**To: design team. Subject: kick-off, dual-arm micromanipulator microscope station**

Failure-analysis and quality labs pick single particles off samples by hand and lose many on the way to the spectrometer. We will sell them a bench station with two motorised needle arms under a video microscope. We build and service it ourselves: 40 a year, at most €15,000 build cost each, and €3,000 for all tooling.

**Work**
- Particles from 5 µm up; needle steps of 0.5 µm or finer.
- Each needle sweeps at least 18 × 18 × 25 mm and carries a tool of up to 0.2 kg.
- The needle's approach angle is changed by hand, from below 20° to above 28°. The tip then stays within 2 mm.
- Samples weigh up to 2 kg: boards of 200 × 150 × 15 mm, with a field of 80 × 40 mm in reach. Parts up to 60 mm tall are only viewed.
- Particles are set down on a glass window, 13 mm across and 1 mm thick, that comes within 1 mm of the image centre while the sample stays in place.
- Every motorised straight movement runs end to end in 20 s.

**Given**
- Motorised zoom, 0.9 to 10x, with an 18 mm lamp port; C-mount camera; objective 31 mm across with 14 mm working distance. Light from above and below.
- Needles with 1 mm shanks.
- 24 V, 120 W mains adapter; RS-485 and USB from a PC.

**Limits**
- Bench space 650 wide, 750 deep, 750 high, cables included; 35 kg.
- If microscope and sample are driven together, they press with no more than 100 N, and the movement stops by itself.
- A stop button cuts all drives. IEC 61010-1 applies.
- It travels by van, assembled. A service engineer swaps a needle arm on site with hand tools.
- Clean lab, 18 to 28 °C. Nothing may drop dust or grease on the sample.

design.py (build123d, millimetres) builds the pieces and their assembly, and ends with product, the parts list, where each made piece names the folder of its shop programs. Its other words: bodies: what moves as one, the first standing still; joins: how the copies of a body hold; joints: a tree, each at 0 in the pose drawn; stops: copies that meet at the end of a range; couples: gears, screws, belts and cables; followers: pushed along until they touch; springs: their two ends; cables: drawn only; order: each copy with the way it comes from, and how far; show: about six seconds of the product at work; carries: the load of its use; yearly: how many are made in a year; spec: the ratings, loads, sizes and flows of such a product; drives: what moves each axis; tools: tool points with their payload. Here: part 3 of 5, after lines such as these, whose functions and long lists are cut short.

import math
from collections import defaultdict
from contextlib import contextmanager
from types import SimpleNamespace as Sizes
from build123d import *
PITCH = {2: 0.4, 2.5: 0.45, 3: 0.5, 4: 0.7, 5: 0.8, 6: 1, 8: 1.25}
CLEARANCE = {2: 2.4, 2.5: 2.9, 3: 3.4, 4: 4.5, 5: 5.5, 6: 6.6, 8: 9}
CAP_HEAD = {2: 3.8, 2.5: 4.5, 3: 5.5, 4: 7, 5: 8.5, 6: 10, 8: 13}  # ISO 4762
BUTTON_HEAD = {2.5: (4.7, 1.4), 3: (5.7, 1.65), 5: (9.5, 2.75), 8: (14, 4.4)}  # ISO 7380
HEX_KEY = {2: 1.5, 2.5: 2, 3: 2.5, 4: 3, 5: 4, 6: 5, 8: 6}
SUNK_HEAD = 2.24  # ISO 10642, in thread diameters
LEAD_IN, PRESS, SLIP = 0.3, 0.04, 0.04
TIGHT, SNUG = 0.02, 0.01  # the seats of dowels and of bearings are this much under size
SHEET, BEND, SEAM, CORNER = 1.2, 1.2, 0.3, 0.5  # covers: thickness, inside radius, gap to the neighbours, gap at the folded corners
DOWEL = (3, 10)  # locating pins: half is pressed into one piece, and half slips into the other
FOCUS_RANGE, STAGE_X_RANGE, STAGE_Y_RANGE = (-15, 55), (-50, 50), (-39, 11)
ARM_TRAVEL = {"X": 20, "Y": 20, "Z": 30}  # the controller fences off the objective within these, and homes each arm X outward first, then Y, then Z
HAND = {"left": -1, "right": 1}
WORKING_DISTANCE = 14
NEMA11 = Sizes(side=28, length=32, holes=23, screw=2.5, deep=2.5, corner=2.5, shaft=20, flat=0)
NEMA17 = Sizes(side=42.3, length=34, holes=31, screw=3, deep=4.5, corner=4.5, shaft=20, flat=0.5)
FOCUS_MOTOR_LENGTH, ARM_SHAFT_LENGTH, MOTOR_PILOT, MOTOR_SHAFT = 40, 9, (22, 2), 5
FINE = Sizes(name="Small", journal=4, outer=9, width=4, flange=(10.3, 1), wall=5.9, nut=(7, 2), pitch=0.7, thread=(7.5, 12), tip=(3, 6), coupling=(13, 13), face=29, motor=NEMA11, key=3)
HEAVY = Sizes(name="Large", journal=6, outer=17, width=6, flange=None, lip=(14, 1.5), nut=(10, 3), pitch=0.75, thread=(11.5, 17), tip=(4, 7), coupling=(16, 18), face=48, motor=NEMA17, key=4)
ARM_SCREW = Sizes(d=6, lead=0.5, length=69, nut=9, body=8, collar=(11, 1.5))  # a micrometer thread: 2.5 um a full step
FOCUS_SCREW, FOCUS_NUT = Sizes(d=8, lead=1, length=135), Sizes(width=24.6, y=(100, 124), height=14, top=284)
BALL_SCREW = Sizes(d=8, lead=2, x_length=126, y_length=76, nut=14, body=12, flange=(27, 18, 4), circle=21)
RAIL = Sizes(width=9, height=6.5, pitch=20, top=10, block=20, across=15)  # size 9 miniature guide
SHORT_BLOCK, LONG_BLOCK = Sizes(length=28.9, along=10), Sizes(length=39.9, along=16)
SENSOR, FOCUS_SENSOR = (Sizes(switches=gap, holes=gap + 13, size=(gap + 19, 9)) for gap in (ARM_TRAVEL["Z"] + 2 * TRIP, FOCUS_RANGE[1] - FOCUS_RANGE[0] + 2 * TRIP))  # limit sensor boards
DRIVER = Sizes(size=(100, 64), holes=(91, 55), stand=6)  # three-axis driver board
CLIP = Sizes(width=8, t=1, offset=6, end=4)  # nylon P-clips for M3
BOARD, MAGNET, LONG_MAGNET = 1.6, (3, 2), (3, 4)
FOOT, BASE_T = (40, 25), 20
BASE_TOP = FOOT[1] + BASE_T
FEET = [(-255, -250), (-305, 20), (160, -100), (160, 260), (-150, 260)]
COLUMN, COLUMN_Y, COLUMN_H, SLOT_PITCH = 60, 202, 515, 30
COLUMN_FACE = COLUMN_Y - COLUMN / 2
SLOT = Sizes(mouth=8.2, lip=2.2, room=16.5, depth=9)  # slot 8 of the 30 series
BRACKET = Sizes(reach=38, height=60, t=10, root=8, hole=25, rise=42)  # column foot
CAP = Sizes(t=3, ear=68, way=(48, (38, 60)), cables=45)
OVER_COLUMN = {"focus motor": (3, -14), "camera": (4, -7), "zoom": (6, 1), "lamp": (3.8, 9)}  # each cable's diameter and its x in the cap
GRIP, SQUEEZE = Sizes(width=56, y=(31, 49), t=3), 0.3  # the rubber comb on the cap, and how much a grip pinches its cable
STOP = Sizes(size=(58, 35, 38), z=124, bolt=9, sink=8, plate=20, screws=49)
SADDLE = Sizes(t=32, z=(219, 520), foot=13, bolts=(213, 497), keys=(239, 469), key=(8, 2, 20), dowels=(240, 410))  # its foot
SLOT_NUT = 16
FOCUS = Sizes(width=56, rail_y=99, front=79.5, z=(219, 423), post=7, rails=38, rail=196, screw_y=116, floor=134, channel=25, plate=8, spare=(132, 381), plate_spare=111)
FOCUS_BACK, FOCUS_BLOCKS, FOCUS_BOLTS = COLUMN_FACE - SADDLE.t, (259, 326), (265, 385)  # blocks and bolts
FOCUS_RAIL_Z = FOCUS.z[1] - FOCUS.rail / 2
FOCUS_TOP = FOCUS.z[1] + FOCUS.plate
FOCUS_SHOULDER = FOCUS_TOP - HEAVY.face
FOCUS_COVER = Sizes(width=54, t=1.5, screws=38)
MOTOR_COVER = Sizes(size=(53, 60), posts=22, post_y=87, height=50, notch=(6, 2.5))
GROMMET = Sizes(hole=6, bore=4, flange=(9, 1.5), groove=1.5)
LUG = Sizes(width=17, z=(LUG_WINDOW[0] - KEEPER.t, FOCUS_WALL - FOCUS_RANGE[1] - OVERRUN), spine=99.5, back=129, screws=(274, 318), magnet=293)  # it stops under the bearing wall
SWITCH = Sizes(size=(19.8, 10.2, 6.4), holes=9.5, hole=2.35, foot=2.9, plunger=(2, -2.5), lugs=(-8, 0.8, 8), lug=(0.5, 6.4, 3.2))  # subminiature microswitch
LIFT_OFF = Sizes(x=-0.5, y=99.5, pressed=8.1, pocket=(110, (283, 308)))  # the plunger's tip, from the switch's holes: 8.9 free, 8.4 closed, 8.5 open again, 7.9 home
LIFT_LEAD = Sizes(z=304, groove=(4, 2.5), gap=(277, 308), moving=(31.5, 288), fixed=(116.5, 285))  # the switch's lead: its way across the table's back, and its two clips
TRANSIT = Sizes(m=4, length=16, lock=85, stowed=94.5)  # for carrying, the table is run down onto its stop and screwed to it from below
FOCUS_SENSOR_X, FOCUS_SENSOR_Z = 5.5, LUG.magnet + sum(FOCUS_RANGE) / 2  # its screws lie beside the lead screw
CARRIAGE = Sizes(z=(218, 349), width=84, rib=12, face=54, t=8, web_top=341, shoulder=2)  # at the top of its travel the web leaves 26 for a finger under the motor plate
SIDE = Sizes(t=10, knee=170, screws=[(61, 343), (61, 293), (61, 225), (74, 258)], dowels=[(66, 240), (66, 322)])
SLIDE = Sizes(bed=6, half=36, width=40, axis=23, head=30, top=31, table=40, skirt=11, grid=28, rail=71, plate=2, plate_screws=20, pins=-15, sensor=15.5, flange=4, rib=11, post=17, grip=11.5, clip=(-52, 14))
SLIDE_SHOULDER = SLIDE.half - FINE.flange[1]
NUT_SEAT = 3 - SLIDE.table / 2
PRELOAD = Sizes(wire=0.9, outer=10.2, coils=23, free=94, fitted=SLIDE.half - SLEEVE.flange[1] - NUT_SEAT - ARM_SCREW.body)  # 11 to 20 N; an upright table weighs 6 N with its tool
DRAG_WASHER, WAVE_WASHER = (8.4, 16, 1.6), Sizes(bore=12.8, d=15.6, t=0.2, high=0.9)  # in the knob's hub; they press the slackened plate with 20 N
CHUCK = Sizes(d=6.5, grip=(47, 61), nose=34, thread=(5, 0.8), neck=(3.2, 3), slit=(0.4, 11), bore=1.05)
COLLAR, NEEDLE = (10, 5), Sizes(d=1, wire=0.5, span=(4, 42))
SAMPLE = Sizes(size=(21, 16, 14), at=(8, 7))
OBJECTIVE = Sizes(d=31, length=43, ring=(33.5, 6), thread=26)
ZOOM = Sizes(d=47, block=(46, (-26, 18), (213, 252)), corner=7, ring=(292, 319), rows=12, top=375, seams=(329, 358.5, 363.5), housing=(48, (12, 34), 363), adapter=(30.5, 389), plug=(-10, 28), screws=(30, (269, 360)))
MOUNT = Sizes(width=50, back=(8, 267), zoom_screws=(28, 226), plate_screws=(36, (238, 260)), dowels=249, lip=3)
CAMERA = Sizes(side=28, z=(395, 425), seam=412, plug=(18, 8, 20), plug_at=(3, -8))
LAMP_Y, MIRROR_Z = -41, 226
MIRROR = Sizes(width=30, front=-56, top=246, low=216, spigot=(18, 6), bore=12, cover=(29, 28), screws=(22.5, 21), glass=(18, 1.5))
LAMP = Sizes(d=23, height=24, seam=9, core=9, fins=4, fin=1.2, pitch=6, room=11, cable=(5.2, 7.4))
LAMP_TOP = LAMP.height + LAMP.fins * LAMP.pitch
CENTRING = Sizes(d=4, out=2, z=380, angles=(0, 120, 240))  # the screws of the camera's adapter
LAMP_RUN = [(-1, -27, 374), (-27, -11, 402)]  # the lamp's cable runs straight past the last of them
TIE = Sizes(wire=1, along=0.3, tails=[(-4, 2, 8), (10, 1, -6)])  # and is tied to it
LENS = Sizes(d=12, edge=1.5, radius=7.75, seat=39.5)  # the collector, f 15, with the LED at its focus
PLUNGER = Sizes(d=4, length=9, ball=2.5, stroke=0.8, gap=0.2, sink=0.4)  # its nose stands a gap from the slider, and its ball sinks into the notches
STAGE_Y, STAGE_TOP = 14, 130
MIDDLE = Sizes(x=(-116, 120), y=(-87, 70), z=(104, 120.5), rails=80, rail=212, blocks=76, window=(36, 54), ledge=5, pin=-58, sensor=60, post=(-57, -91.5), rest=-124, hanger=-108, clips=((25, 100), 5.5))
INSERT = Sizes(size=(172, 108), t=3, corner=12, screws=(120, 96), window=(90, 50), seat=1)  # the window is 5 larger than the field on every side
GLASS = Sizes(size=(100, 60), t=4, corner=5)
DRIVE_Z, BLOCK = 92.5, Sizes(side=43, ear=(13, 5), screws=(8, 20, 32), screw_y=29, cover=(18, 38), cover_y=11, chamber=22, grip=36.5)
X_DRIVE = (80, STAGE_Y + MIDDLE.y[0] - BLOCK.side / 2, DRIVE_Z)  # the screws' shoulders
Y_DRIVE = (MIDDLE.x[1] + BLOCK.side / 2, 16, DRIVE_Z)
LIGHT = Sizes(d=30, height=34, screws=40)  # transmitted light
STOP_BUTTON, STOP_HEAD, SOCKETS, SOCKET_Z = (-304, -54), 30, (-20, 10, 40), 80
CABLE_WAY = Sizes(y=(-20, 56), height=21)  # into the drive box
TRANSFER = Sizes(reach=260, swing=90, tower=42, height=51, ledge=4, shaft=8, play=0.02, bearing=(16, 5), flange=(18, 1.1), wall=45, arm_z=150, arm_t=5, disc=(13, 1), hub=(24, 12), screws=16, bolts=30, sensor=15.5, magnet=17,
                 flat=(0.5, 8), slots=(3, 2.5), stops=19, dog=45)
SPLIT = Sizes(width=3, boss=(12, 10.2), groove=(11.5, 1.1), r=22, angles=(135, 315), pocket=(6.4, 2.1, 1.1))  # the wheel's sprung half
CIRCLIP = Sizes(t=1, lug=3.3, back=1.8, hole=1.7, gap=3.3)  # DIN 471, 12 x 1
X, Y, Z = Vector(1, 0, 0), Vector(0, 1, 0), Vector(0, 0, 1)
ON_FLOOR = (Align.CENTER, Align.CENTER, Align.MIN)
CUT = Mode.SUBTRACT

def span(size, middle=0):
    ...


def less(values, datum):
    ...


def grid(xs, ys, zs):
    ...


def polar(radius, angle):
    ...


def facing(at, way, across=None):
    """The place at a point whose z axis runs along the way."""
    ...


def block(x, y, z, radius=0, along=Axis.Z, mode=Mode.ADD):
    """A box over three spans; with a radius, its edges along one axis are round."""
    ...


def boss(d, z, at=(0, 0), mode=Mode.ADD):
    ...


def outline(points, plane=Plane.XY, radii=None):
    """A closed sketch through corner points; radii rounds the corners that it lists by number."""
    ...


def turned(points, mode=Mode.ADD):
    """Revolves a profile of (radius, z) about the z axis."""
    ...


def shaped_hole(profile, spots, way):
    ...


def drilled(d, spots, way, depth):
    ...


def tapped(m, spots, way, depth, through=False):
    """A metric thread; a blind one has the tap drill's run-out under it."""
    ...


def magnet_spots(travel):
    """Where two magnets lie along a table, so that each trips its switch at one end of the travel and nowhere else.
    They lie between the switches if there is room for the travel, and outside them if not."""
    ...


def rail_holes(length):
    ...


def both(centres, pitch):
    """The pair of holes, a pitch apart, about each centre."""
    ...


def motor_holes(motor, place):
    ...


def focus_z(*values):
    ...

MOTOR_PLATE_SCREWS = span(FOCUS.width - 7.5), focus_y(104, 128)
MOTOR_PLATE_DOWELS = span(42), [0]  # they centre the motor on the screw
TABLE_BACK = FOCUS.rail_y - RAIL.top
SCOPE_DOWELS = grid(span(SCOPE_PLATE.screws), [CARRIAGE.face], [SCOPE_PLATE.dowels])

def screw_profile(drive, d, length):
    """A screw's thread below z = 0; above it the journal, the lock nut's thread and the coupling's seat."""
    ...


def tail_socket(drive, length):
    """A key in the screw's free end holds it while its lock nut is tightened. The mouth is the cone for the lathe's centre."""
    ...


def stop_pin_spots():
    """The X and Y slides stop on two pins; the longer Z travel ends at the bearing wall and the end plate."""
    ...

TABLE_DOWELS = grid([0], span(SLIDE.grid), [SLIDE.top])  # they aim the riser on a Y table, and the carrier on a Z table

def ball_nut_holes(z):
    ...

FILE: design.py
# ======== Bought pieces
def hexagon(across_flats, z, mode=Mode.ADD):
    with BuildSketch(Plane.XY.offset(z[0])) as shape:
        RegularPolygon(across_flats / 2, 6, major_radius=False)
    extrude(shape.sketch, z[1] - z[0], dir=Z, mode=mode)


def make_screw(kind, m, length):
    """A socket screw; the face that bears on the work lies on z = 0, and the shank points down."""
    r, point = m / 2, 0.12 * m
    shank = [(0, -length), (r - point, -length), (r, point - length)]
    if kind == "Cap":
        head = CAP_HEAD[m] / 2
        rest, key = [(r, 0), (head, 0), (head, 0.9 * m), (head - 0.1 * m, m), (0, m)], HEX_KEY[m]
    elif kind == "Button":
        head, high = BUTTON_HEAD[m][0] / 2, BUTTON_HEAD[m][1]
        rest, key = [(r, 0), (head, 0), (head, 0.15 * high), (0.9 * head, 0.45 * high), (0.7 * head, 0.8 * high), (0.48 * head, high), (0, high)], 0.63 * m
    elif kind == "Countersunk":
        rest, key = [(r, r - SUNK_HEAD * r), (SUNK_HEAD * r, 0), (0, 0)], 0.63 * m
    else:
        rest, key = [(r, 0), (0, 0)], m / 2
    top = rest[-1][1]
    with BuildPart() as screw:
        turned(shank + rest)
        hexagon(key, (top - 0.4 * m, top), CUT)
    return screw.part


def make_dowel(d, length):
    with BuildPart() as pin:
        boss(d, (0, length))
        chamfer(pin.edges().filter_by(GeomType.CIRCLE), 0.1 * d)
    return pin.part


def make_standoff(length):
    """M3, male below and female above."""
    with BuildPart() as post:
        hexagon(5.5, (0, length))
        boss(3, (-5, 0))
        boss(3, (max(length - 6, 0.5), length), mode=CUT)
    return post.part


def make_hex_nut(m, across_flats, height):
    with BuildPart() as nut:
        hexagon(across_flats, (0, height))
        turned([(0, 0), (across_flats / 2, 0), (across_flats / 2 + 0.6 * height, height / 2), (across_flats / 2, height), (0, height)], Mode.INTERSECT)
        boss(m, (0, height), mode=CUT)
    return nut.part


def make_disc(d, t):
    with BuildPart() as disc:
        boss(d, (0, t))
    return disc.part


def make_rubber_foot():
    d, height = FOOT
    with BuildPart() as foot:
        turned([(0, -height), (0.42 * d, -height), (d / 2, 0), (4, 0), (4, 12), (0, 12)])
    return foot.part


def make_slot_nut(tail=0):
    """For slot 8; its shoulders lie on z = 0 and the slot runs along x. With a tail it is a slot bar."""
    with BuildPart() as nut:
        section = [(-7.5, 0), (-7.5, -2.4), (-4.5, -5.4), (4.5, -5.4), (7.5, -2.4), (7.5, 0), (3.9, 0), (3.9, 1.2), (-3.9, 1.2), (-3.9, 0)]
        extrude(outline(section, Plane.YZ.offset(SLOT_NUT / 2)), SLOT_NUT + tail, dir=-X)
        boss(6, (-6, 2), mode=CUT)
    return nut.part


SLOT_BAR_TAIL = SADDLE.bolts[0] - STOP.z - STOP.bolt - SLOT_NUT


def make_washer(bore, d, t):
    with BuildPart() as washer:
        boss(d, (0, t))
        boss(bore, (0, t), mode=CUT)
    return washer.part


def make_wave_washer():
    """Three waves, at their working height; free, it is 1.88 high."""
    w = WAVE_WASHER
    wave = (w.high - w.t) / 2
    rims = [Edge.make_spline([(*polar(d / 2, a), wave + wave * math.cos(math.radians(3 * a))) for a in range(0, 360, 10)], periodic=True) for d in (w.bore, w.d)]
    with BuildPart() as washer:
        extrude(Face.make_surface_from_curves(*rims), w.t, dir=Z)
    return washer.part


def make_circlip():
    c, inner = CIRCLIP, SPLIT.groove[0] / 2
    with BuildPart() as ring:
        boss(2 * inner + 1.6 * c.back, (0, c.t), (0, 0.2 * c.back))
        block(span(c.gap + 2 * c.lug), (-inner - c.lug, -0.6 * inner), (0, c.t))
        boss(2 * (inner + c.lug), (0, c.t), mode=Mode.INTERSECT)
        boss(2 * inner, (0, c.t), mode=CUT)
        block(span(c.gap), (-2 * inner, 0), (0, c.t), mode=CUT)
        drilled(c.hole, grid(span(c.gap + c.lug), [-inner - 0.8], [0]), Z, c.t)
    return ring.part


def make_lens():
    """Its rim rests on z = 0, with the curved face down."""
    r, top = LENS.d / 2, LENS.edge
    centre = math.sqrt(LENS.radius ** 2 - r ** 2)
    with BuildPart() as lens:
        with BuildSketch(Plane.XZ):
            with BuildLine():
                TangentArc((0, centre - LENS.radius), (r, 0), tangent=(1, 0))
                Polyline((r, 0), (r, top), (0, top), (0, centre - LENS.radius))
            make_face()
        revolve(axis=Axis.Z)
    return lens.part


def clip_axis(d):
    return Vector(-d / 2 - CLIP.offset, 0, d / 2 + CLIP.t)


def make_p_clip(d):
    """Drawn closed: its legs lie on z = 0 round the screw's axis, and the leads run along y."""
    with BuildPart() as clip:
        block((clip_axis(d).X, CLIP.end), span(CLIP.width), (0, 2 * CLIP.t))
        with Locations(facing(clip_axis(d), Y)):
            Cylinder(d / 2 + CLIP.t, CLIP.width)
            Cylinder(d / 2, CLIP.width, mode=CUT)
        drilled(CLEARANCE[3], [(0, 0, 0)], Z, 2 * CLIP.t)
    return clip.part


def rail_section(length, play, mode=Mode.ADD):
    half, high = RAIL.width / 2 + play, RAIL.height
    side = [(half, -play), (half, 0.45 * high), (half - 0.8, 0.58 * high), (half - 0.8, 0.68 * high), (half, 0.8 * high), (half, high + play)]
    extrude(outline(side + [(-y, z) for y, z in side[::-1]], Plane.YZ), length / 2, both=True, mode=mode)


def make_rail(length):
    with BuildPart() as rail:
        rail_section(length, 0)
        shaped_hole([(3, 0), (3, 3.5), (1.75, 3.5), (1.75, RAIL.height)], grid(rail_holes(length), [0], [RAIL.height]), -Z)
    return rail.part


def make_carriage(size):
    with BuildPart() as carriage:
        block(span(size.length - 10), span(RAIL.block), (2, RAIL.top))
        block(span(size.length), span(RAIL.block - 0.6), (2, RAIL.top - 0.4))
        rail_section(size.length, 0.05, CUT)
        drilled(3, grid(span(size.along), span(RAIL.across), [RAIL.top]), -Z, 3)
    return carriage.part


def make_motor_case(motor, length):
    """Its flange, with four tapped holes, lies on z = 0, and the shaft points up."""
    with BuildPart() as case:
        block(span(motor.side), span(motor.side), (-length, 0))
        chamfer(case.edges().filter_by(Axis.Z), motor.corner)
        for z in (-6, 8 - length):  # seams of the end caps
            block(span(motor.side + 2), span(motor.side + 2), span(0.4, z), mode=CUT)
            boss(motor.side - 1, span(0.4, z))
        boss(MOTOR_PILOT[0], (0, MOTOR_PILOT[1]))
        boss(MOTOR_SHAFT + 0.1, (4 - length, MOTOR_PILOT[1]), mode=CUT)
        drilled(motor.screw, motor_holes(motor, Pos()), -Z, motor.deep)
        block(span(9), (motor.side / 2 - 3, motor.side / 2), (2 - length, 6 - length), mode=CUT)  # socket for the lead
    return case.part


def make_motor_shaft(motor, length):
    with BuildPart() as shaft:
        boss(MOTOR_SHAFT, (-25, length))
        chamfer(shaft.edges().group_by(Axis.Z)[-1], LEAD_IN)
        if motor.flat:
            block((MOTOR_SHAFT / 2 - motor.flat, MOTOR_SHAFT), span(MOTOR_SHAFT), (length - 15, length), mode=CUT)
    return shaft.part


def bearing_sizes(drive):
    return drive.journal, drive.outer, drive.width, drive.flange


TRANSFER_BEARING = TRANSFER.shaft, *TRANSFER.bearing, TRANSFER.flange


def make_outer_ring(bore, outer, width, flange):
    """A ball bearing: its flange's seat, or else its upper face, lies on z = 0, and the ring reaches down into its bore."""
    top = flange[1] if flange else 0
    with BuildPart() as ring:
        boss(outer, (top - width, 0))
        if flange:
            boss(flange[0], (0, top))
        boss(bore + (outer - bore) / 3 + 0.06, (-width, width), mode=CUT)
        for z in (top - width, top):  # the shields lie a little below the faces
            boss(outer - (outer - bore) / 4, span(0.6, z), mode=CUT)
    return ring.part


def make_inner_ring(bore, outer, width, flange):
    top = flange[1] if flange else 0
    with BuildPart() as ring:
        boss(bore + (outer - bore) / 3, (top - width, top))
        boss(bore, (-width, width), mode=CUT)
    return ring.part


def coupling_start(drive):
    return drive.thread[1] + 0.5


def coupling_screws(drive):
    return 3, drive.coupling[1] - 3


def make_coupling(drive):
    """Both shafts end 1 or more short of its middle, so its slit is free to flex."""
    d, length = drive.coupling
    with BuildPart() as coupling:
        boss(d, (0, length))
        turned([(d / 2 - 1.5, length / 2 - 0.4), (d, length / 2 - 0.4), (d, length / 2 + 0.4), (d / 2 - 1.5, length / 2 + 0.4)], CUT)
        boss(drive.tip[0], (0, length), mode=CUT)
        boss(MOTOR_SHAFT, (length / 2, length), mode=CUT)
        tapped(3, grid([d / 2], [0], coupling_screws(drive)), -X, d / 2, through=True)
    return coupling.part


def make_ball_screw(length):
    with BuildPart() as screw:
        turned(screw_profile(HEAVY, BALL_SCREW.d, length))
        tail_socket(HEAVY, length)
    return screw.part


def make_ball_nut():
    d, flats, t = BALL_SCREW.flange
    with BuildPart() as nut:
        boss(d, (-t, 0))
        block(span(d), span(flats), (-t, 0), mode=Mode.INTERSECT)
        boss(BALL_SCREW.nut - 0.02, (0, BALL_SCREW.body))
        chamfer(nut.edges().group_by(Axis.Z)[-1], 0.6)
        boss(BALL_SCREW.d, (-t, BALL_SCREW.body), mode=CUT)
        drilled(CLEARANCE[3], ball_nut_holes(0), -Z, t)
    return nut.part


def make_needle():
    """An etched wire in a sleeve, which the chuck grips."""
    sleeve, length = less((CHUCK.nose - 0.4, NEEDLE.span[1]), NEEDLE.span[0])
    wire, r = NEEDLE.wire / 2, NEEDLE.d / 2
    with BuildPart() as needle:
        turned([(0, 0), (0.05, 0), (wire, 6), (wire, sleeve - r + wire), (r, sleeve), (r, length), (0, length)])
    return needle.part


def fluted(d, z, count, depth):
    """A grip ring's body, with flutes along it."""
    step = 360 / count
    extrude(outline([polar(r, step * (k + at)) for k in range(count) for r, at in ((d / 2, 0), (d / 2, 0.5), (d / 2 - depth, 0.75))], Plane.XY.offset(z[0])), z[1] - z[0], dir=Z)


def seam_groove(d, z, depth=0.4, width=0.6):
    turned([(d / 2 - depth, z - width / 2), (d / 2 + 1, z - width / 2), (d / 2 + 1, z + width / 2), (d / 2 - depth, z + width / 2)], CUT)


GLASS_TOP = STAGE_TOP - INSERT.seat + GLASS.t
OBJECTIVE_Z = GLASS_TOP + SAMPLE.size[2] + WORKING_DISTANCE
NOSE_Z = OBJECTIVE_Z + OBJECTIVE.length + OBJECTIVE.ring[1]
ZOOM_AT = Pos(0, 0, NOSE_Z)


def make_objective():
    o = OBJECTIVE
    top = o.length + o.ring[1]
    with BuildPart() as barrel:  # thread M26 x 36 an inch
        turned([(0, 1), (7, 1), (7, 0), (o.d / 2 - 1.2, 0), (o.d / 2, 1.2), (o.d / 2, top), (o.thread / 2, top), (o.thread / 2, top + 5), (0, top + 5)])
    return barrel.part


def make_objective_ring():
    with BuildPart() as ring:
        fluted(OBJECTIVE.ring[0], (0, OBJECTIVE.ring[1]), 30, 0.5)
        boss(OBJECTIVE.d, (0, OBJECTIVE.ring[1]), mode=CUT)
    return ring.part


def zoom_z(*values):
    return less(values, NOSE_Z)


def make_zoom_body():
    """Counts z from the objective's seat. The zoom motor lies in the housing at its rear."""
    width, y, z = ZOOM.block
    low, high, top, housing_top, adapter = zoom_z(*z, ZOOM.top, ZOOM.housing[2], ZOOM.adapter[1])
    half, c = width / 2, ZOOM.corner
    with BuildPart() as body:
        boss(ZOOM.d, (high, top))
        for at in zoom_z(*ZOOM.seams):
            seam_groove(ZOOM.d, at)
        block(span(ZOOM.housing[0]), ZOOM.housing[1], (high, housing_top), 3)
        boss(ZOOM.d + 0.6, zoom_z(*ZOOM.ring), mode=CUT)
        boss(ZOOM.d - 6, zoom_z(*ZOOM.ring))
        extrude(outline([(-half, y[1]), (-half, y[0] + c - 2), (c - half, y[0]), (half - c, y[0]), (half, y[0] + c - 2), (half, y[1])], Plane.XY.offset(low)), high - low, dir=Z)
        boss(OBJECTIVE.d - 1, (0, low))
        fluted(ZOOM.adapter[0], (top, adapter - 5), 24, 0.5)
        boss(ZOOM.adapter[0], (adapter - 5, adapter))
        seam_groove(ZOOM.adapter[0], adapter - 5)
        with Locations(*[facing((*polar(ZOOM.adapter[0] / 2 - 1, a), *zoom_z(CENTRING.z)), polar(1, a)) for a in CENTRING.angles]):
            Cylinder(CENTRING.d / 2, CENTRING.out + 1, align=ON_FLOOR)
        for hand in HAND.values():  # the screws of the motor's housing
            shaped_hole([(1.5, 0), (1.5, 0.3), (0.6, 0.3), (0.6, 1.2)], grid([hand * ZOOM.housing[0] / 2], [ZOOM.screws[0]], zoom_z(*ZOOM.screws[1])), -hand * X)
        boss(OBJECTIVE.thread, (0, 6), mode=CUT)
        boss(25.4, (adapter - 5, adapter), mode=CUT)  # C-mount
        boss(18, (0, adapter), mode=CUT)  # the light's way through the lenses
        drilled(MIRROR.spigot[0], [(0, y[0], *zoom_z(MIRROR_Z))], Y, MIRROR.spigot[1] + 1)
        drilled(MIRROR.bore, [(0, y[0], *zoom_z(MIRROR_Z))], Y, -y[0])
        drilled(3, [(0, y[0] + MIRROR.spigot[1] / 2, low)], Z, 6)
        drilled(4, grid(span(MOUNT.zoom_screws[0]), [y[1]], zoom_z(MOUNT.zoom_screws[1])), -Y, 10)
    return body.part


def make_zoom_ring():
    height = ZOOM.ring[1] - ZOOM.ring[0] - 0.2
    with BuildPart() as ring:
        fluted(ZOOM.d, (0, height), 48, 0.6)
        for k in range(1, ZOOM.rows):
            seam_groove(ZOOM.d, k * height / ZOOM.rows, 0.7, 0.7)
        boss(ZOOM.d - 5.9, (0, height), mode=CUT)
    return ring.part


def make_zoom_plug():
    with BuildPart() as plug:
        turned([(0, 0), (5, 0), (5, 14), (4.5, 14), (4.5, 28), (3.6, 29), (3.3, 35), (0, 35)])
        for z in (3, 6, 9, 12):
            seam_groove(10, z)
        block(span(4), span(11), (30, 34), 1, Axis.X)  # its cable clamp, with two screws
        with Locations(*[facing((-2, y, 32), -X) for y in span(8)]):
            Cylinder(1.4, 1, align=ON_FLOOR)
    return plug.part

def make_camera():
    c, datum = CAMERA, ZOOM.adapter[1]
    low, high, seam = less((*c.z, c.seam), datum)
    with BuildPart() as camera:
        block(span(c.side), span(c.side), (low, high))
        chamfer(camera.edges().filter_by(Axis.Z), 1.5)
        block(span(c.side), span(c.side), span(0.5, seam), mode=CUT)  # the case's seam
        block(span(c.side - 0.8), span(c.side - 0.8), span(0.5, seam), 2.5)
        for z in (low + 6, low + 9, low + 12):  # the ribs on its corners
            for x, y, _ in grid(span(c.side), span(c.side), [0]):
                block(span(7, x), span(7, y), span(1, z), mode=CUT)
            block(span(c.side - 2), span(c.side - 2), span(1, z))
        boss(c.side - 0.5, (0, low))
        boss(25.4, (-4, 0))  # C-mount
        boss(12, (high, high + 8), (-6, 6))  # trigger socket
        drilled(3, grid(span(c.side - 5), span(c.side - 5), [high]), -Z, 0.4)  # the screws of its back
        drilled(4, grid([-c.side / 2], [7], (high - 5, high - 10)), X, 0.4)
        drilled(3, grid(span(20), [-c.side / 2], [low + 4]) + grid(span(13), [-c.side / 2], [high - 4]), Y, 3)
        drilled(1.6, grid(span(12), [-c.side / 2], [low + 4]) + [(0, -c.side / 2, high - 4.5)], Y, 3)
    return camera.part


def make_camera_plug():
    width, depth, height = CAMERA.plug
    with BuildPart() as plug:
        block(span(width), span(depth), (0, height), 1.5)
        for z in (12, 14, 16, 18):
            block(span(10), span(1, -depth / 2), span(0.8, z), mode=CUT)
        boss(6.5, (height, height + 8))
        for z in (2, 4, 6):  # the ribs of its strain relief
            seam_groove(6.5, height + z, 0.7, 0.8)
        for x in span(width - 4.5):
            boss(3.5, (height, height + 10), (x, 0))  # locking screws
    return plug.part


TIE_WAY = Vector(LAMP_RUN[1]) - Vector(LAMP_RUN[0])
TIE_AT = Vector(LAMP_RUN[0]) + TIE.along * TIE_WAY


def make_twist_tie():
    """One eye lies round the lamp's cable, at the origin, and one round the centring screw; its two ends stand off."""
    wire, lead, out = TIE.wire, OVER_COLUMN["lamp"][0], Vector(polar(1, CENTRING.angles[-1]))
    screw = out * (ZOOM.adapter[0] + CENTRING.out) / 2 + CENTRING.z * Z - TIE_AT
    knot = TIE_WAY.cross(out).normalized() * (lead + wire) / 2
    eyes = [(facing((0, 0, 0), TIE_WAY), lead), (facing(screw, out), CENTRING.d)]
    with BuildPart() as tie:
        for start, way in [(Vector(), screw + (CENTRING.d + wire) / 2 * Z), *[(knot, Vector(tail)) for tail in TIE.tails]]:
            with Locations(facing(start, way)):
                Cylinder(0.4 * wire, way.length, align=ON_FLOOR)
        for place, d in eyes:
            with Locations(place):
                Cylinder(d / 2 + wire, 1.2 * wire)
                Cylinder(d / 2, 3 * wire, mode=CUT)
    return tie.part


def make_transmitted_light():
    with BuildPart() as lamp:
        block(span(LIGHT.screws + 10), span(LIGHT.d), (0, 3), 5)
        boss(LIGHT.d - 2, (0, LIGHT.height))
        boss(LIGHT.d - 8, (LIGHT.height - 2, LIGHT.height), mode=CUT)
        drilled(CLEARANCE[3], grid(span(LIGHT.screws), [0], [0]), Z, 3)
    return lamp.part


def make_stage_glass():
    with BuildPart() as glass:
        block(*map(span, GLASS.size), (0, GLASS.t), GLASS.corner)
    return glass.part


def make_sample():
    with BuildPart() as sample:
        Box(*SAMPLE.size, align=ON_FLOOR)
        chamfer(sample.edges().filter_by(Axis.Z), 0.8)
    return sample.part


def make_trunk_plug():
    """Its ring screws onto the socket, whose panel lies on z = 0; its tail grips the cable."""
    with BuildPart() as plug:
        fluted(20, (3, 16), 24, 0.5)
        turned([(0, 16), (9, 16), (9, 38), (7, 40), (7, 48), (0, 48)])
        boss(16, (3, 9.5), mode=CUT)
        boss(9, (12, 48), mode=CUT)
    return plug.part


def make_cable_bush():
    with BuildPart() as bush:
        boss(LAMP.cable[0] + SQUEEZE, (0, LAMP_TOP - LAMP.room - 1))
        boss(OVER_COLUMN["lamp"][0], (0, LAMP_TOP), mode=CUT)
    return bush.part


def make_grommet():
    """The panel's outer face lies on z = 0."""
    g, (d, t) = GROMMET, GROMMET.flange
    with BuildPart() as grommet:
        boss(g.hole, (-g.groove, 0))
        for z in (0, -g.groove - t):
            boss(d, (z, z + t))
        boss(g.bore, (-g.groove - t, t), mode=CUT)
    return grommet.part


def make_plunger_body():
    """Its nose lies on z = 0, and the ball stands out above it."""
    with BuildPart() as body:
        boss(PLUNGER.d, (-PLUNGER.length, 0))
        chamfer(body.edges().filter_by(GeomType.CIRCLE), 0.25)
        boss(PLUNGER.ball + 0.04, (-PLUNGER.ball, 0), mode=CUT)
        block(span(PLUNGER.d), span(0.6), span(1.4, -PLUNGER.length), mode=CUT)
    return body.part


def make_plunger_ball():
    with BuildPart() as ball:
        with Locations((0, 0, PLUNGER.gap + PLUNGER.sink - PLUNGER.ball / 2)):
            Sphere(PLUNGER.ball / 2)
    return ball.part


def make_switch_case():
    """It lies on z = 0 with its two holes on the x axis; the plunger points along y."""
    (length, height, t), (d, at) = SWITCH.size, SWITCH.plunger
    with BuildPart() as case:
        block(span(length), (-SWITCH.foot, height - SWITCH.foot), (0, t), 0.4)
        drilled(SWITCH.hole, grid(span(SWITCH.holes), [0], [0]), Z, t)
        drilled(d + 0.1, [(at, height - SWITCH.foot, t / 2)], -Y, 3.5)
    return case.part


def make_switch_lugs():
    """Common, normally open, normally closed."""
    thin, long, wide = SWITCH.lug
    with BuildPart() as lugs:
        for x in SWITCH.lugs:
            block(span(thin, x), (-SWITCH.foot - long, -SWITCH.foot), span(wide, SWITCH.size[2] / 2))
    return lugs.part


def make_switch_plunger():
    """Its tip lies on z = 0."""
    with BuildPart() as plunger:
        boss(SWITCH.plunger[0], (-4, 0))
        fillet(plunger.edges().group_by(Axis.Z)[-1], 0.5)
    return plunger.part


def make_edge_grommet():
    """Lines the drive box's outlet; the wall's outside lies on x = 0."""
    (front, rear), top = CABLE_WAY.y, CABLE_WAY.height
    with BuildPart() as grommet:
        block((-SHEET - 1, 1), (front - 3, rear + 3), (-10, top + 3), 7, Axis.X)
        block((-SHEET, 0), (front - 3, rear + 3), (-10, top + 3), mode=CUT)
        block((-SHEET, 0), (front, rear), (-10, top), 4, Axis.X)
        block(span(10), (front + 1, rear - 1), (-10, top - 1), 3, Axis.X, CUT)
        block(span(10), (front - 3, rear + 3), (-10, 0), mode=CUT)
    return grommet.part


def make_socket():
    with BuildPart() as socket:
        turned([(0, -12), (6, -12), (6, -9), (8, -9), (8, 0), (9.5, 0), (9.5, 2.5), (8, 2.5), (8, 9), (6.6, 9), (6.6, 1), (0, 1)])
    return socket.part


def make_stop_button_body():
    with BuildPart() as body:
        turned([(0, -10), (8, -10), (8, 0), (10, 0), (10, 5), (0, 5)])
        block(span(11), span(11), (-28, -10))
    return body.part


def make_stop_button_head():
    with BuildPart() as head:
        turned([(0, 5), (7, 5), (7, 13), (STOP_HEAD / 2, 13), (STOP_HEAD / 2, 27), (0, 27)])
        fillet(head.edges().group_by(Axis.Z)[-1], 6)
    return head.part


# ======== Assembly: each call places copies, gives them to a body and writes a step of the order
PLACES, BODIES, PIECES = defaultdict(list), defaultdict(list), {}
ORDER, JOINS, JOINTS, COUPLES, DRIVES, SPRINGS, TOOLS, STOPS, FOLLOWERS = ([] for _ in range(9))
CLIPS = {}
OPEN_STEPS, WORLD = [ORDER], Pos()
SCREW_STANDARD = {"Cap": "ISO4762", "Button": "ISO7380", "Countersunk": "ISO10642", "Set": "ISO4026"}
LOCKED = ", thread lock"  # what turns, or is turned against, goes in with thread lock


def xyz(vector):
    return [round(v, 4) + 0.0 for v in Vector(vector)]


def point(frame, at=(0, 0, 0)):
    return xyz((frame * Pos(at)).position)


def direction(frame, way):
    return xyz((frame * Pos(way)).position - frame.position)


def copy_of(piece, body, place):
    PLACES[piece].append(place)
    BODIES[body].append(f"{piece}-{len(PLACES[piece])}")
    return BODIES[body][-1]


def step(names, way, travel, frame=WORLD):
    OPEN_STEPS[-1].append({"put": list(names), "from": direction(frame, way), "travel": travel})
    return names


def round_a_corner(*moves, frame=WORLD):
    """What was put last comes by several straight moves; they are listed from its place outward."""
    OPEN_STEPS[-1][-1] = {"put": OPEN_STEPS[-1][-1]["put"], "path": [direction(frame, move) for move in moves]}


def put(piece, body, place, way, travel, frame=WORLD):
    """Fits one copy, which comes from the way given."""
    return step([copy_of(piece, body, frame * place)], way, travel, frame)[0]


def put_each(piece, body, spots, way, travel, frame=WORLD):
    """Fits a copy at each spot, with its z axis along the way that it comes from."""
    return step([copy_of(piece, body, frame * facing(spot, way)) for spot in spots], way, travel, frame)


def put_unit(parts, way, travel, frame=WORLD):
    """Fits the parts of one bought unit together."""
    return step([copy_of(piece, body, frame * place) for piece, body, place in parts], way, travel, frame)


def screws(kind, m, length, body, spots, way, frame=WORLD, sunk=0, locked=False):
    piece = f"{kind} screw M{m}x{length}" + LOCKED * locked
    PIECES[piece] = {"bought": f"{SCREW_STANDARD[kind]} M{m}x{length}", "finish": "blackened steel" if m == 5 else "stainless steel"}
    return put_each(piece, body, spots, way, length + sunk + 2, frame)


def set_screw(body, tip, way, frame=WORLD, sunk=0, length=4):
    return screws("Set", 3, length, body, [Vector(tip) + length * way], way, frame, sunk, locked=True)


def standoffs(length, body, spots, frame=WORLD):
    piece = f"Standoff M3x{length}"
    PIECES[piece] = {"bought": f"male-female hexagon standoff M3 x {length} + 5, 5.5 across flats", "material": "brass", "finish": "nickel",
                     "threads": [thread(3, (0, 0, 0), (0, 0, -5), male=True), thread(3, (0, 0, length), (0, 0, max(length - 6, 0.5)))]}
    put_each(piece, body, spots, Z, 10, frame)


def thread(m, start, end, male=False, pitch=None):
    return {"male": male, "d": m, "pitch": pitch or PITCH[m], "from": xyz(start), "to": xyz(end)}


def join(names, other, how):
    JOINS.extend([name, other, how] for name in names)


def dowels(body, holder, spots, way, frame=WORLD):
    """The spots lie on the holder's face, and the way points out of it."""
    join(put_each("Dowel", body, [Vector(spot) - way * DOWEL[1] / 2 for spot in spots], way, DOWEL[1], frame), holder, "press")


def p_clip(name, d, body, at, way, toward, frame=WORLD, length=8):
    """The leads lie on the side of the screw that toward names."""
    place = frame * facing(at, way, -toward)
    put(f"P-clip {d}", body, WORLD, Z, 8, place)
    screws("Button", 3, length, body, [(0, 0, 2 * CLIP.t)], Z, place)
    CLIPS[name] = place * Pos(clip_axis(d))


@contextmanager
def built_aside(name, way, travel):
    OPEN_STEPS.append([])
    yield
    steps = OPEN_STEPS.pop()
    OPEN_STEPS[-1].append({"group": name, "steps": steps})
    step([f"@{name}"], way, travel)


def joint(name, kind, on, moves, at, axis, **more):
    JOINTS.append({"name": name, "type": kind, "on": on, "moves": moves, "at": xyz(at), "axis": xyz(axis), **more})


def lay_rail(rail, length, body, frame):
    put(rail, body, WORLD, Z, 30, frame)
    screws("Cap", 3, 8, body, grid(rail_holes(length), [0], [RAIL.height - 3.5]), Z, frame, 4)


def guide(rail, length, fixed, moving, frame, blocks):
    """A rail along the frame's x, screwed down, and its carriages, which slide on from its end."""
    lay_rail(rail, length, fixed, frame)
    for at in sorted(blocks):
        put("Short carriage", moving, Pos(at, 0, 0), X, length / 2 - at + 22, frame)


def sensor_board(body, frame, sunk=0, piece="Sensor board", sensor=SENSOR):
    put(piece, body, WORLD, Z, 15 + sunk, frame)
    screws("Cap", 2, 5, body, grid(span(sensor.holes), [0], [BOARD]), Z, frame, sunk)


def driver_board(body, frame):
    holes = [*map(span, DRIVER.holes)]
    standoffs(DRIVER.stand, body, grid(*holes, [0]), frame)
    put("Driver board", body, Pos(0, 0, DRIVER.stand), Z, 30, frame)
    screws("Button", 3, 6, body, grid(*holes, [DRIVER.stand + BOARD]), Z, frame)


def magnets(body, holder, spots, way, frame=WORLD, piece="Magnet"):
    join(put_each(piece, body, [Vector(spot) - way * MAGNET[1] for spot in spots], way, 6, frame), holder, "glue")


def bearing(size, housing, fixed, rotor, frame, travel):
    outer, inner = put_unit([(f"{size} bearing outer ring", fixed, WORLD), (f"{size} bearing inner ring", rotor, WORLD)], Z, travel, frame)
    join([outer], housing, "press")
    return inner


def bearing_pair(housing, fixed, axis, frame):
    """Two flanged bearings, one from each side of the wall, which is so thin that they meet ring on ring. The frame's z runs from the screw's shoulder to the motor."""
    seat = FINE.flange[1]
    bearing(FINE.name, housing, fixed, f"{axis} rotor", frame * facing((0, 0, seat), -Z), 8)
    bearing(FINE.name, housing, fixed, f"{axis} rotor", frame * Pos(0, 0, 2 * FINE.width - seat), FINE.face)


def lock_nut(drive, axis, frame):
    """It is tightened hard against a key in the screw's free end: it clamps both inner rings on the screw's shoulder, and none of its force goes through the balls."""
    put(f"{drive.name} lock nut{LOCKED}", f"{axis} rotor", Pos(0, 0, 2 * drive.width), Z, drive.face, frame)


def thrust_pair(fixed, axis, frame):
    """A matched pair of angular-contact bearings, back to back, goes over the screw's journal; they have their preload when lock nut and ring nut are tight.
    The lock nut comes first, while its socket has the whole bore."""
    for z in (HEAVY.width, 2 * HEAVY.width):
        put_unit([(f"{HEAVY.name} bearing outer ring", fixed, WORLD), (f"{HEAVY.name} bearing inner ring", f"{axis} rotor", WORLD)], Z, HEAVY.face + 4, frame * Pos(0, 0, z))
    lock_nut(HEAVY, axis, frame)
    put("Ring nut", fixed, Pos(0, 0, 2 * HEAVY.width), Z, HEAVY.face, frame)


def motor(name, size, fixed, rotor, frame, lead, grip, length, sunk=0):
    """The frame's z runs out along the shaft; the screws go into the flange through a grip, and stop 0.5 or more short of the holes' ends."""
    parts = put_unit([(f"{name} case", fixed, Rot(0, 0, lead)), (f"{name} shaft", rotor, WORLD)], -Z, size.shaft + 4, frame)
    screws("Cap", size.screw, length, fixed, grid(span(size.holes), span(size.holes), [grip]), Z, frame, sunk)
    return parts


def motor_seat(drive, frame):
    return frame * facing((0, 0, drive.face), -Z, X)


def fit_coupling(drive, axis, frame):
    rotor = f"{axis} rotor"
    put(f"{drive.name} coupling", rotor, Pos(0, 0, coupling_start(drive)), Z, drive.face, frame)
    set_screw(rotor, ((drive.tip[0] - TIGHT) / 2, 0, coupling_start(drive) + coupling_screws(drive)[0]), X, frame, 18)


def drive_axis(drive, axis, fixed, frame, parts, pair, screw, way, rating):
    """Sets the coupling on the motor's shaft, and lets the rotor follow the axis; way is how the nut moves along the screw as the axis counts up."""
    rotor = f"{axis} rotor"
    set_screw(rotor, (MOTOR_SHAFT / 2 - drive.motor.flat, 0, coupling_start(drive) + coupling_screws(drive)[1]), X, frame, 18)
    joint(rotor, "hinge", fixed, rotor, point(frame), direction(frame, Z))
    ratio = -360 / screw.lead * way.dot(Vector(direction(frame, Z)))
    COUPLES.append({"follows": rotor, "drive": axis, "ratio": ratio, "between": pair, **({"unit": True} if screw is BALL_SCREW else {})})
    DRIVES.append({"joint": axis, "by": parts, **rating})


def bearing_block(fixed, frame):
    """The frame's x runs from the screw's shoulder to the motor, and the block's ear lies toward its y."""
    put("Bearing block", fixed, WORLD, -Y, 30, frame)
    screws("Countersunk", 3, 10, fixed, grid(BLOCK.screws, [BLOCK.screw_y], [BLOCK.side / 2]), Z, frame, 8)


def ball_nut_seat(frame, link_at):
    return frame * facing((-link_at - BALL_SCREW.body / 2, 0, 0), X, Y)


def stage_drive(axis, fixed, nut_body, frame, link_at, way):
    """The ball screw goes in through its link with the nut on it; then come bearings, coupling and motor."""
    shaft, seat = frame * facing((0, 0, 0), X, Z), ball_nut_seat(frame, link_at)
    pair = step([copy_of(f"{axis[-1]} ball screw", f"{axis} rotor", shaft), copy_of(f"{axis[-1]} ball nut", nut_body, seat)], -X, link_at + 40, frame)
    screws("Cap", 3, 12, nut_body, ball_nut_holes(-BALL_SCREW.flange[2]), -Z, seat)
    thrust_pair(fixed, axis, shaft)
    fit_coupling(HEAVY, axis, shaft)
    parts = motor("Stage motor", NEMA17, fixed, f"{axis} rotor", motor_seat(HEAVY, shaft), 90, BLOCK.grip, 40)
    round_a_corner(-54 * X, -60 * Y, frame=frame)
    drive_axis(HEAVY, axis, fixed, shaft, parts, pair, BALL_SCREW, way, STAGE_RATING)


def arm_slide(axis, travel, fixed, frame, way, lead, dowelled=True, **more):
    """Its table is the body named after the axis. All that is pressed goes in on the bench.
    Run to each end, the table bares the four screws in the bed, so a finished slide comes off its seat as a unit."""
    s, stroke = SLIDE, span(travel)
    shaft, seat = frame * facing((-SLIDE_SHOULDER, 0, s.axis), -X, Z), NUT_SEAT + ARM_SCREW.body
    with built_aside(f"{axis} bed", direction(frame, Z), 20):
        body = put("Slide body", fixed, WORLD, Z, 20, frame)
        if travel == ARM_TRAVEL["X"]:
            join(put_each("Stop pin", fixed, [(x, y, 0) for x, y, _ in stop_pin_spots()], Z, 20, frame), body, "press")
        lay_rail("Arm rail", s.rail, fixed, frame * Pos(0, 0, s.bed))
        bearing_pair(body, fixed, axis, shaft)
        put("Arm carriage", axis, Pos(0, 0, s.bed), X, 60, frame)
    screws("Countersunk", 3, 12, fixed, grid(span(s.grid), span(s.grid), [s.bed]), Z, frame)
    sensor_board(fixed, frame * Pos(0, s.sensor, s.bed))
    with built_aside(f"{axis} table", direction(frame, Z), 30):
        table = put("Slide table", axis, WORLD, Z, 30, frame)
        nut = put("Arm nut", axis, facing((NUT_SEAT, 0, s.axis), X), -X, 16, frame)
        join([nut], table, "press")
        magnets(axis, table, grid(sorted(set(magnet_spots(travel))), [s.sensor], [s.skirt]), -Z, frame)
        if dowelled:
            dowels(axis, table, TABLE_DOWELS, Z, frame)
    screws("Cap", 3, 14, axis, grid(span(LONG_BLOCK.along), span(RAIL.across), [s.bed + RAIL.top + s.grip]), Z, frame, 4)
    screw = put("Arm screw", f"{axis} rotor", WORLD, -Z, 92, shaft)
    lock_nut(FINE, axis, shaft)
    fit_coupling(FINE, axis, shaft)
    parts = motor("Arm motor", NEMA11, fixed, f"{axis} rotor", motor_seat(FINE, shaft), lead, s.flange, 6)
    joint(axis, "slide", fixed, axis, point(frame, (0, 0, s.bed + RAIL.top)), way, range=list(stroke), **more)
    drive_axis(FINE, axis, fixed, shaft, parts, [screw, nut], ARM_SCREW, way, ARM_RATING)
    spring = put("Preload spring", fixed, facing((seat, 0, s.axis), X), X, 48, frame)
    put("Spring sleeve", fixed, facing((s.half, 0, s.axis), -X), X, 32, frame)
    put("End plate", fixed, facing((s.half, 0, 0), X, Y), X, 20, frame)
    screws("Button", 2.5, 6, fixed, grid([s.half + s.plate], span(s.plate_screws), [s.bed / 2]), X, frame)
    SPRINGS.append({"copy": spring, "from": [fixed, point(frame, (seat + PRELOAD.fitted, 0, s.axis))], "to": [axis, point(frame, (seat, 0, s.axis))]})


# Ratings in N and mm/s: half the motor's holding torque, all of it at the peak, through the screw's lead and efficiency.
ARM_RATING = {"rated": 45, "peak": 90, "speed": 4}  # 0.06 N m, lead 0.5, 13%; the preload spring takes up to 20 N of it
FOCUS_RATING = {"rated": 260, "peak": 520, "speed": 5}  # 0.42 N m, lead 1, 20%
STAGE_RATING = {"rated": 280, "peak": 560, "speed": 10}  # 0.26 N m, lead 2, 70%
TRANSFER_RATING = {"rated": 0.14, "peak": 0.28, "speed": 60}  # N m and degrees a second: 0.06 N m through 5 to 1
ZOOM_RATING = {"rated": 0.1, "peak": 0.2, "speed": 90}  # the unit's geared stepper
COLUMN_AT = Pos(0, COLUMN_Y, BASE_TOP)


def fit_column():
    OPEN_STEPS[-1].append({"put": [copy_of("Base plate", "frame", Pos(0, 0, FOOT[1]))]})
    step([copy_of("Rubber foot", "frame", Pos(*at, FOOT[1])) for at in FEET], -Z, 20)
    put("Column", "frame", COLUMN_AT, Z, 20)
    screws("Cap", 8, 30, "frame", grid(span(SLOT_PITCH), span(SLOT_PITCH, COLUMN_Y), [FOOT[1] + 9]), -Z, sunk=9)
    front, rear = COLUMN_AT * facing((0, -COLUMN / 2, 0), Z, -X), COLUMN_AT * Pos(0, COLUMN / 2, 0)
    for face, heights in ((rear, [BRACKET.rise]), (front, [BRACKET.rise, *less((STOP.z + STOP.bolt, *SADDLE.bolts), BASE_TOP)])):
        for z in heights:
            piece = "Slot bar" if z == SADDLE.bolts[0] - BASE_TOP else "Slot nut"
            step([copy_of(piece, "frame", face * facing((x, -SLOT.lip, z), Y, Z)) for x in span(SLOT_PITCH)], Z, COLUMN_H - z + 12 + SLOT_BAR_TAIL)
        put("Column foot", "frame", WORLD, Y, 50, face)
        screws("Cap", 6, 18, "frame", grid(span(SLOT_PITCH), [BRACKET.t], [BRACKET.rise]), Y, face)
        screws("Cap", 6, 20, "frame", grid(span(SLOT_PITCH), [BRACKET.hole], [BRACKET.t]), Z, face)
    cap = put("Column cap", "frame", COLUMN_AT * Pos(0, 0, COLUMN_H), Z, 20)
    screws("Button", 8, 16, "frame", grid(span(SLOT_PITCH), span(SLOT_PITCH), [COLUMN_H + CAP.t]), Z, COLUMN_AT)
    join([put("Cable grip", "frame", Pos(0, 0, COLUMN_H + CAP.t), Z, 10, COLUMN_AT)], cap, "glue")
    put("Stop block", "frame", Pos(0, COLUMN_FACE, STOP.z), -Y, 30)
    screws("Cap", 6, 35, "frame", grid(span(SLOT_PITCH), [COLUMN_FACE - STOP.size[1] + STOP.sink], [STOP.z + STOP.bolt]), -Y, sunk=STOP.sink)
    plate = facing((0, COLUMN_FACE - STOP.size[1], STOP.z + STOP.size[2] - STOP.plate / 2), -Y, X)
    put("Stop plate", "frame", WORLD, Z, 10, plate)
    screws("Button", 2.5, 6, "frame", grid(span(STOP.screws), [0], [FOCUS_COVER.t]), Z, plate)


FOCUS_AT = Pos(0, FOCUS.screw_y, FOCUS.z[0])


NUT_AT = Pos(0, FOCUS.screw_y, FOCUS_NUT.top)
SWITCH_AT = facing((LIFT_OFF.x, LIFT_OFF.y, FOCUS_NUT.top + LIFT_OFF.pressed), X, -Y)


def fit_lift_off_switch():
    """The seated nut holds its plunger in by 0.8, and its contact shut."""
    tip = facing((SWITCH.plunger[1], LIFT_OFF.pressed, SWITCH.size[2] / 2), Y)
    put_unit([("Lift-off switch", "focus", WORLD), ("Lift-off switch lugs", "focus", WORLD), ("Lift-off switch plunger", "focus", tip)], Z, 12, SWITCH_AT)
    screws("Cap", 2, 12, "focus", grid(span(SWITCH.holes), [0], [SWITCH.size[2]]), Z, SWITCH_AT, 2)


def build_focus_slide():
    body = put("Focus body", "frame", FOCUS_AT, -Y, 40)
    dowels("frame", body, grid(*MOTOR_PLATE_DOWELS, focus_z(FOCUS.z[1])), Z, FOCUS_AT)
    p_clip("lift-off fixed", 3, "frame", (FOCUS.width / 2, *LIFT_LEAD.fixed), X, Y)
    shaft = facing((0, FOCUS.screw_y, FOCUS_SHOULDER), Z, -Y)
    sensor_board("frame", facing((FOCUS_SENSOR_X, FOCUS.floor, FOCUS_SENSOR_Z), -Y, -Z), 35, "Focus sensor board", FOCUS_SENSOR)
    nut = put("Focus nut", "focus", NUT_AT, -Y, 40)
    for x in span(FOCUS.rails):
        guide("Focus rail", FOCUS.rail, "frame", "focus", facing((x, FOCUS.rail_y, FOCUS_RAIL_Z), -Y, Z), less(FOCUS_BLOCKS, FOCUS_RAIL_Z))
    web = TABLE_BACK - 3.5
    with built_aside("focus table", -Y, 60):
        lug = put("Nut lug", "focus", NUT_AT, Y, 30)
        join([lug], nut, "rests")
        magnets("focus", lug, [(FOCUS_SENSOR_X, LUG.back, LUG.magnet)], Y)
        fit_lift_off_switch()
        table = put("Focus table", "focus", FOCUS_AT, -Y, 20)
        p_clip("lift-off moving", 3, "focus", (LIFT_LEAD.moving[0], TABLE_BACK, LIFT_LEAD.moving[1]), Y, X)
        dowels("focus", table, SCOPE_DOWELS, -Y)
        for hand in HAND.values():
            dowels("focus", table, [(hand * CARRIAGE.width / 2, y, z) for y, z in SIDE.dowels], hand * X)
        screws("Cap", 4, 12, "focus", grid([0], [web], LUG.screws), -Y, sunk=5)
    screws("Cap", 3, 6, "focus", grid(both(span(FOCUS.rails), RAIL.across), [web], both(FOCUS_BLOCKS, SHORT_BLOCK.along)), -Y, sunk=5)
    screw = put("Focus screw", "focus rotor", WORLD, -Z, 195, shaft)
    thrust_pair("frame", "focus", shaft)
    fit_coupling(HEAVY, "focus", shaft)
    put_each("Transit screw", "frame", [(0, TRANSIT.stowed, FOCUS.z[0])], -Z, TRANSIT.length + 2)
    with built_aside("focus motor", Z, 25):
        put("Motor plate", "frame", Pos(0, FOCUS.screw_y, FOCUS.z[1]), Z, 20)
        parts = motor("Focus motor", NEMA17, "frame", "focus rotor", motor_seat(HEAVY, shaft), 270, FOCUS.plate - 3.5, 8, 4)
    screws("Button", 2.5, 12, "frame", grid(*MOTOR_PLATE_SCREWS, focus_z(FOCUS_TOP)), Z, FOCUS_AT)
    joint("focus", "slide", "frame", "focus", (0, TABLE_BACK, sum(FOCUS_BLOCKS) / 2), Z, range=list(FOCUS_RANGE))
    drive_axis(HEAVY, "focus", "frame", shaft, parts, [screw, nut], FOCUS_SCREW, Z, FOCUS_RATING)
    posts, top = (span(MOTOR_COVER.posts), [MOTOR_COVER.post_y]), FOCUS_TOP + MOTOR_COVER.height
    standoffs(MOTOR_COVER.height, "frame", grid(*posts, [FOCUS_TOP]))
    with built_aside("motor cover", Z, 55):
        put("Motor cover", "frame", Pos(0, FOCUS.screw_y, top), Z, 55)
        put("Grommet", "frame", Pos(0, MOTOR_COVER.post_y, top + SHEET), Z, 8)
    screws("Button", 3, 6, "frame", grid(*posts, [top + SHEET]), Z)
    put("Focus cover", "frame", facing((0, FOCUS.front, FOCUS.z[0]), -Y, X), -Y, 40)
    screws("Button", 3, 6, "frame", grid(span(FOCUS_COVER.screws), [FOCUS.front - FOCUS_COVER.t], (FOCUS.z[0] + FOCUS.post / 2, FOCUS_TOP - FOCUS.plate / 2)), -Y)


def fit_focus():
    """The focus slide is built and tried on the bench, and screwed to the saddle from behind."""
    with built_aside("head", -Y, 30):
        saddle = put("Saddle", "frame", Pos(0, COLUMN_FACE, SADDLE.z[0]), -Y, 30)
        dowels("frame", saddle, grid([FOCUS.rails / 2], [FOCUS_BACK], SADDLE.dowels), -Y)
        with built_aside("focus slide", -Y, 20):
            build_focus_slide()
        screws("Cap", 4, 20, "frame", grid(span(FOCUS.rails), [FOCUS_BACK + BRACKET.t], FOCUS_BOLTS), Y, sunk=22)
    screws("Cap", 6, 18, "frame", grid(span(SLOT_PITCH), [COLUMN_FACE - BRACKET.t], SADDLE.bolts), -Y, sunk=25)


MIDDLE_AT, TOP_AT = Pos(0, STAGE_Y, MIDDLE.z[0]), Pos(0, STAGE_Y, STAGE_TOP)
X_DRIVE_AT, Y_DRIVE_AT = Pos(X_DRIVE), Pos(Y_DRIVE) * Rot(0, 0, 90)
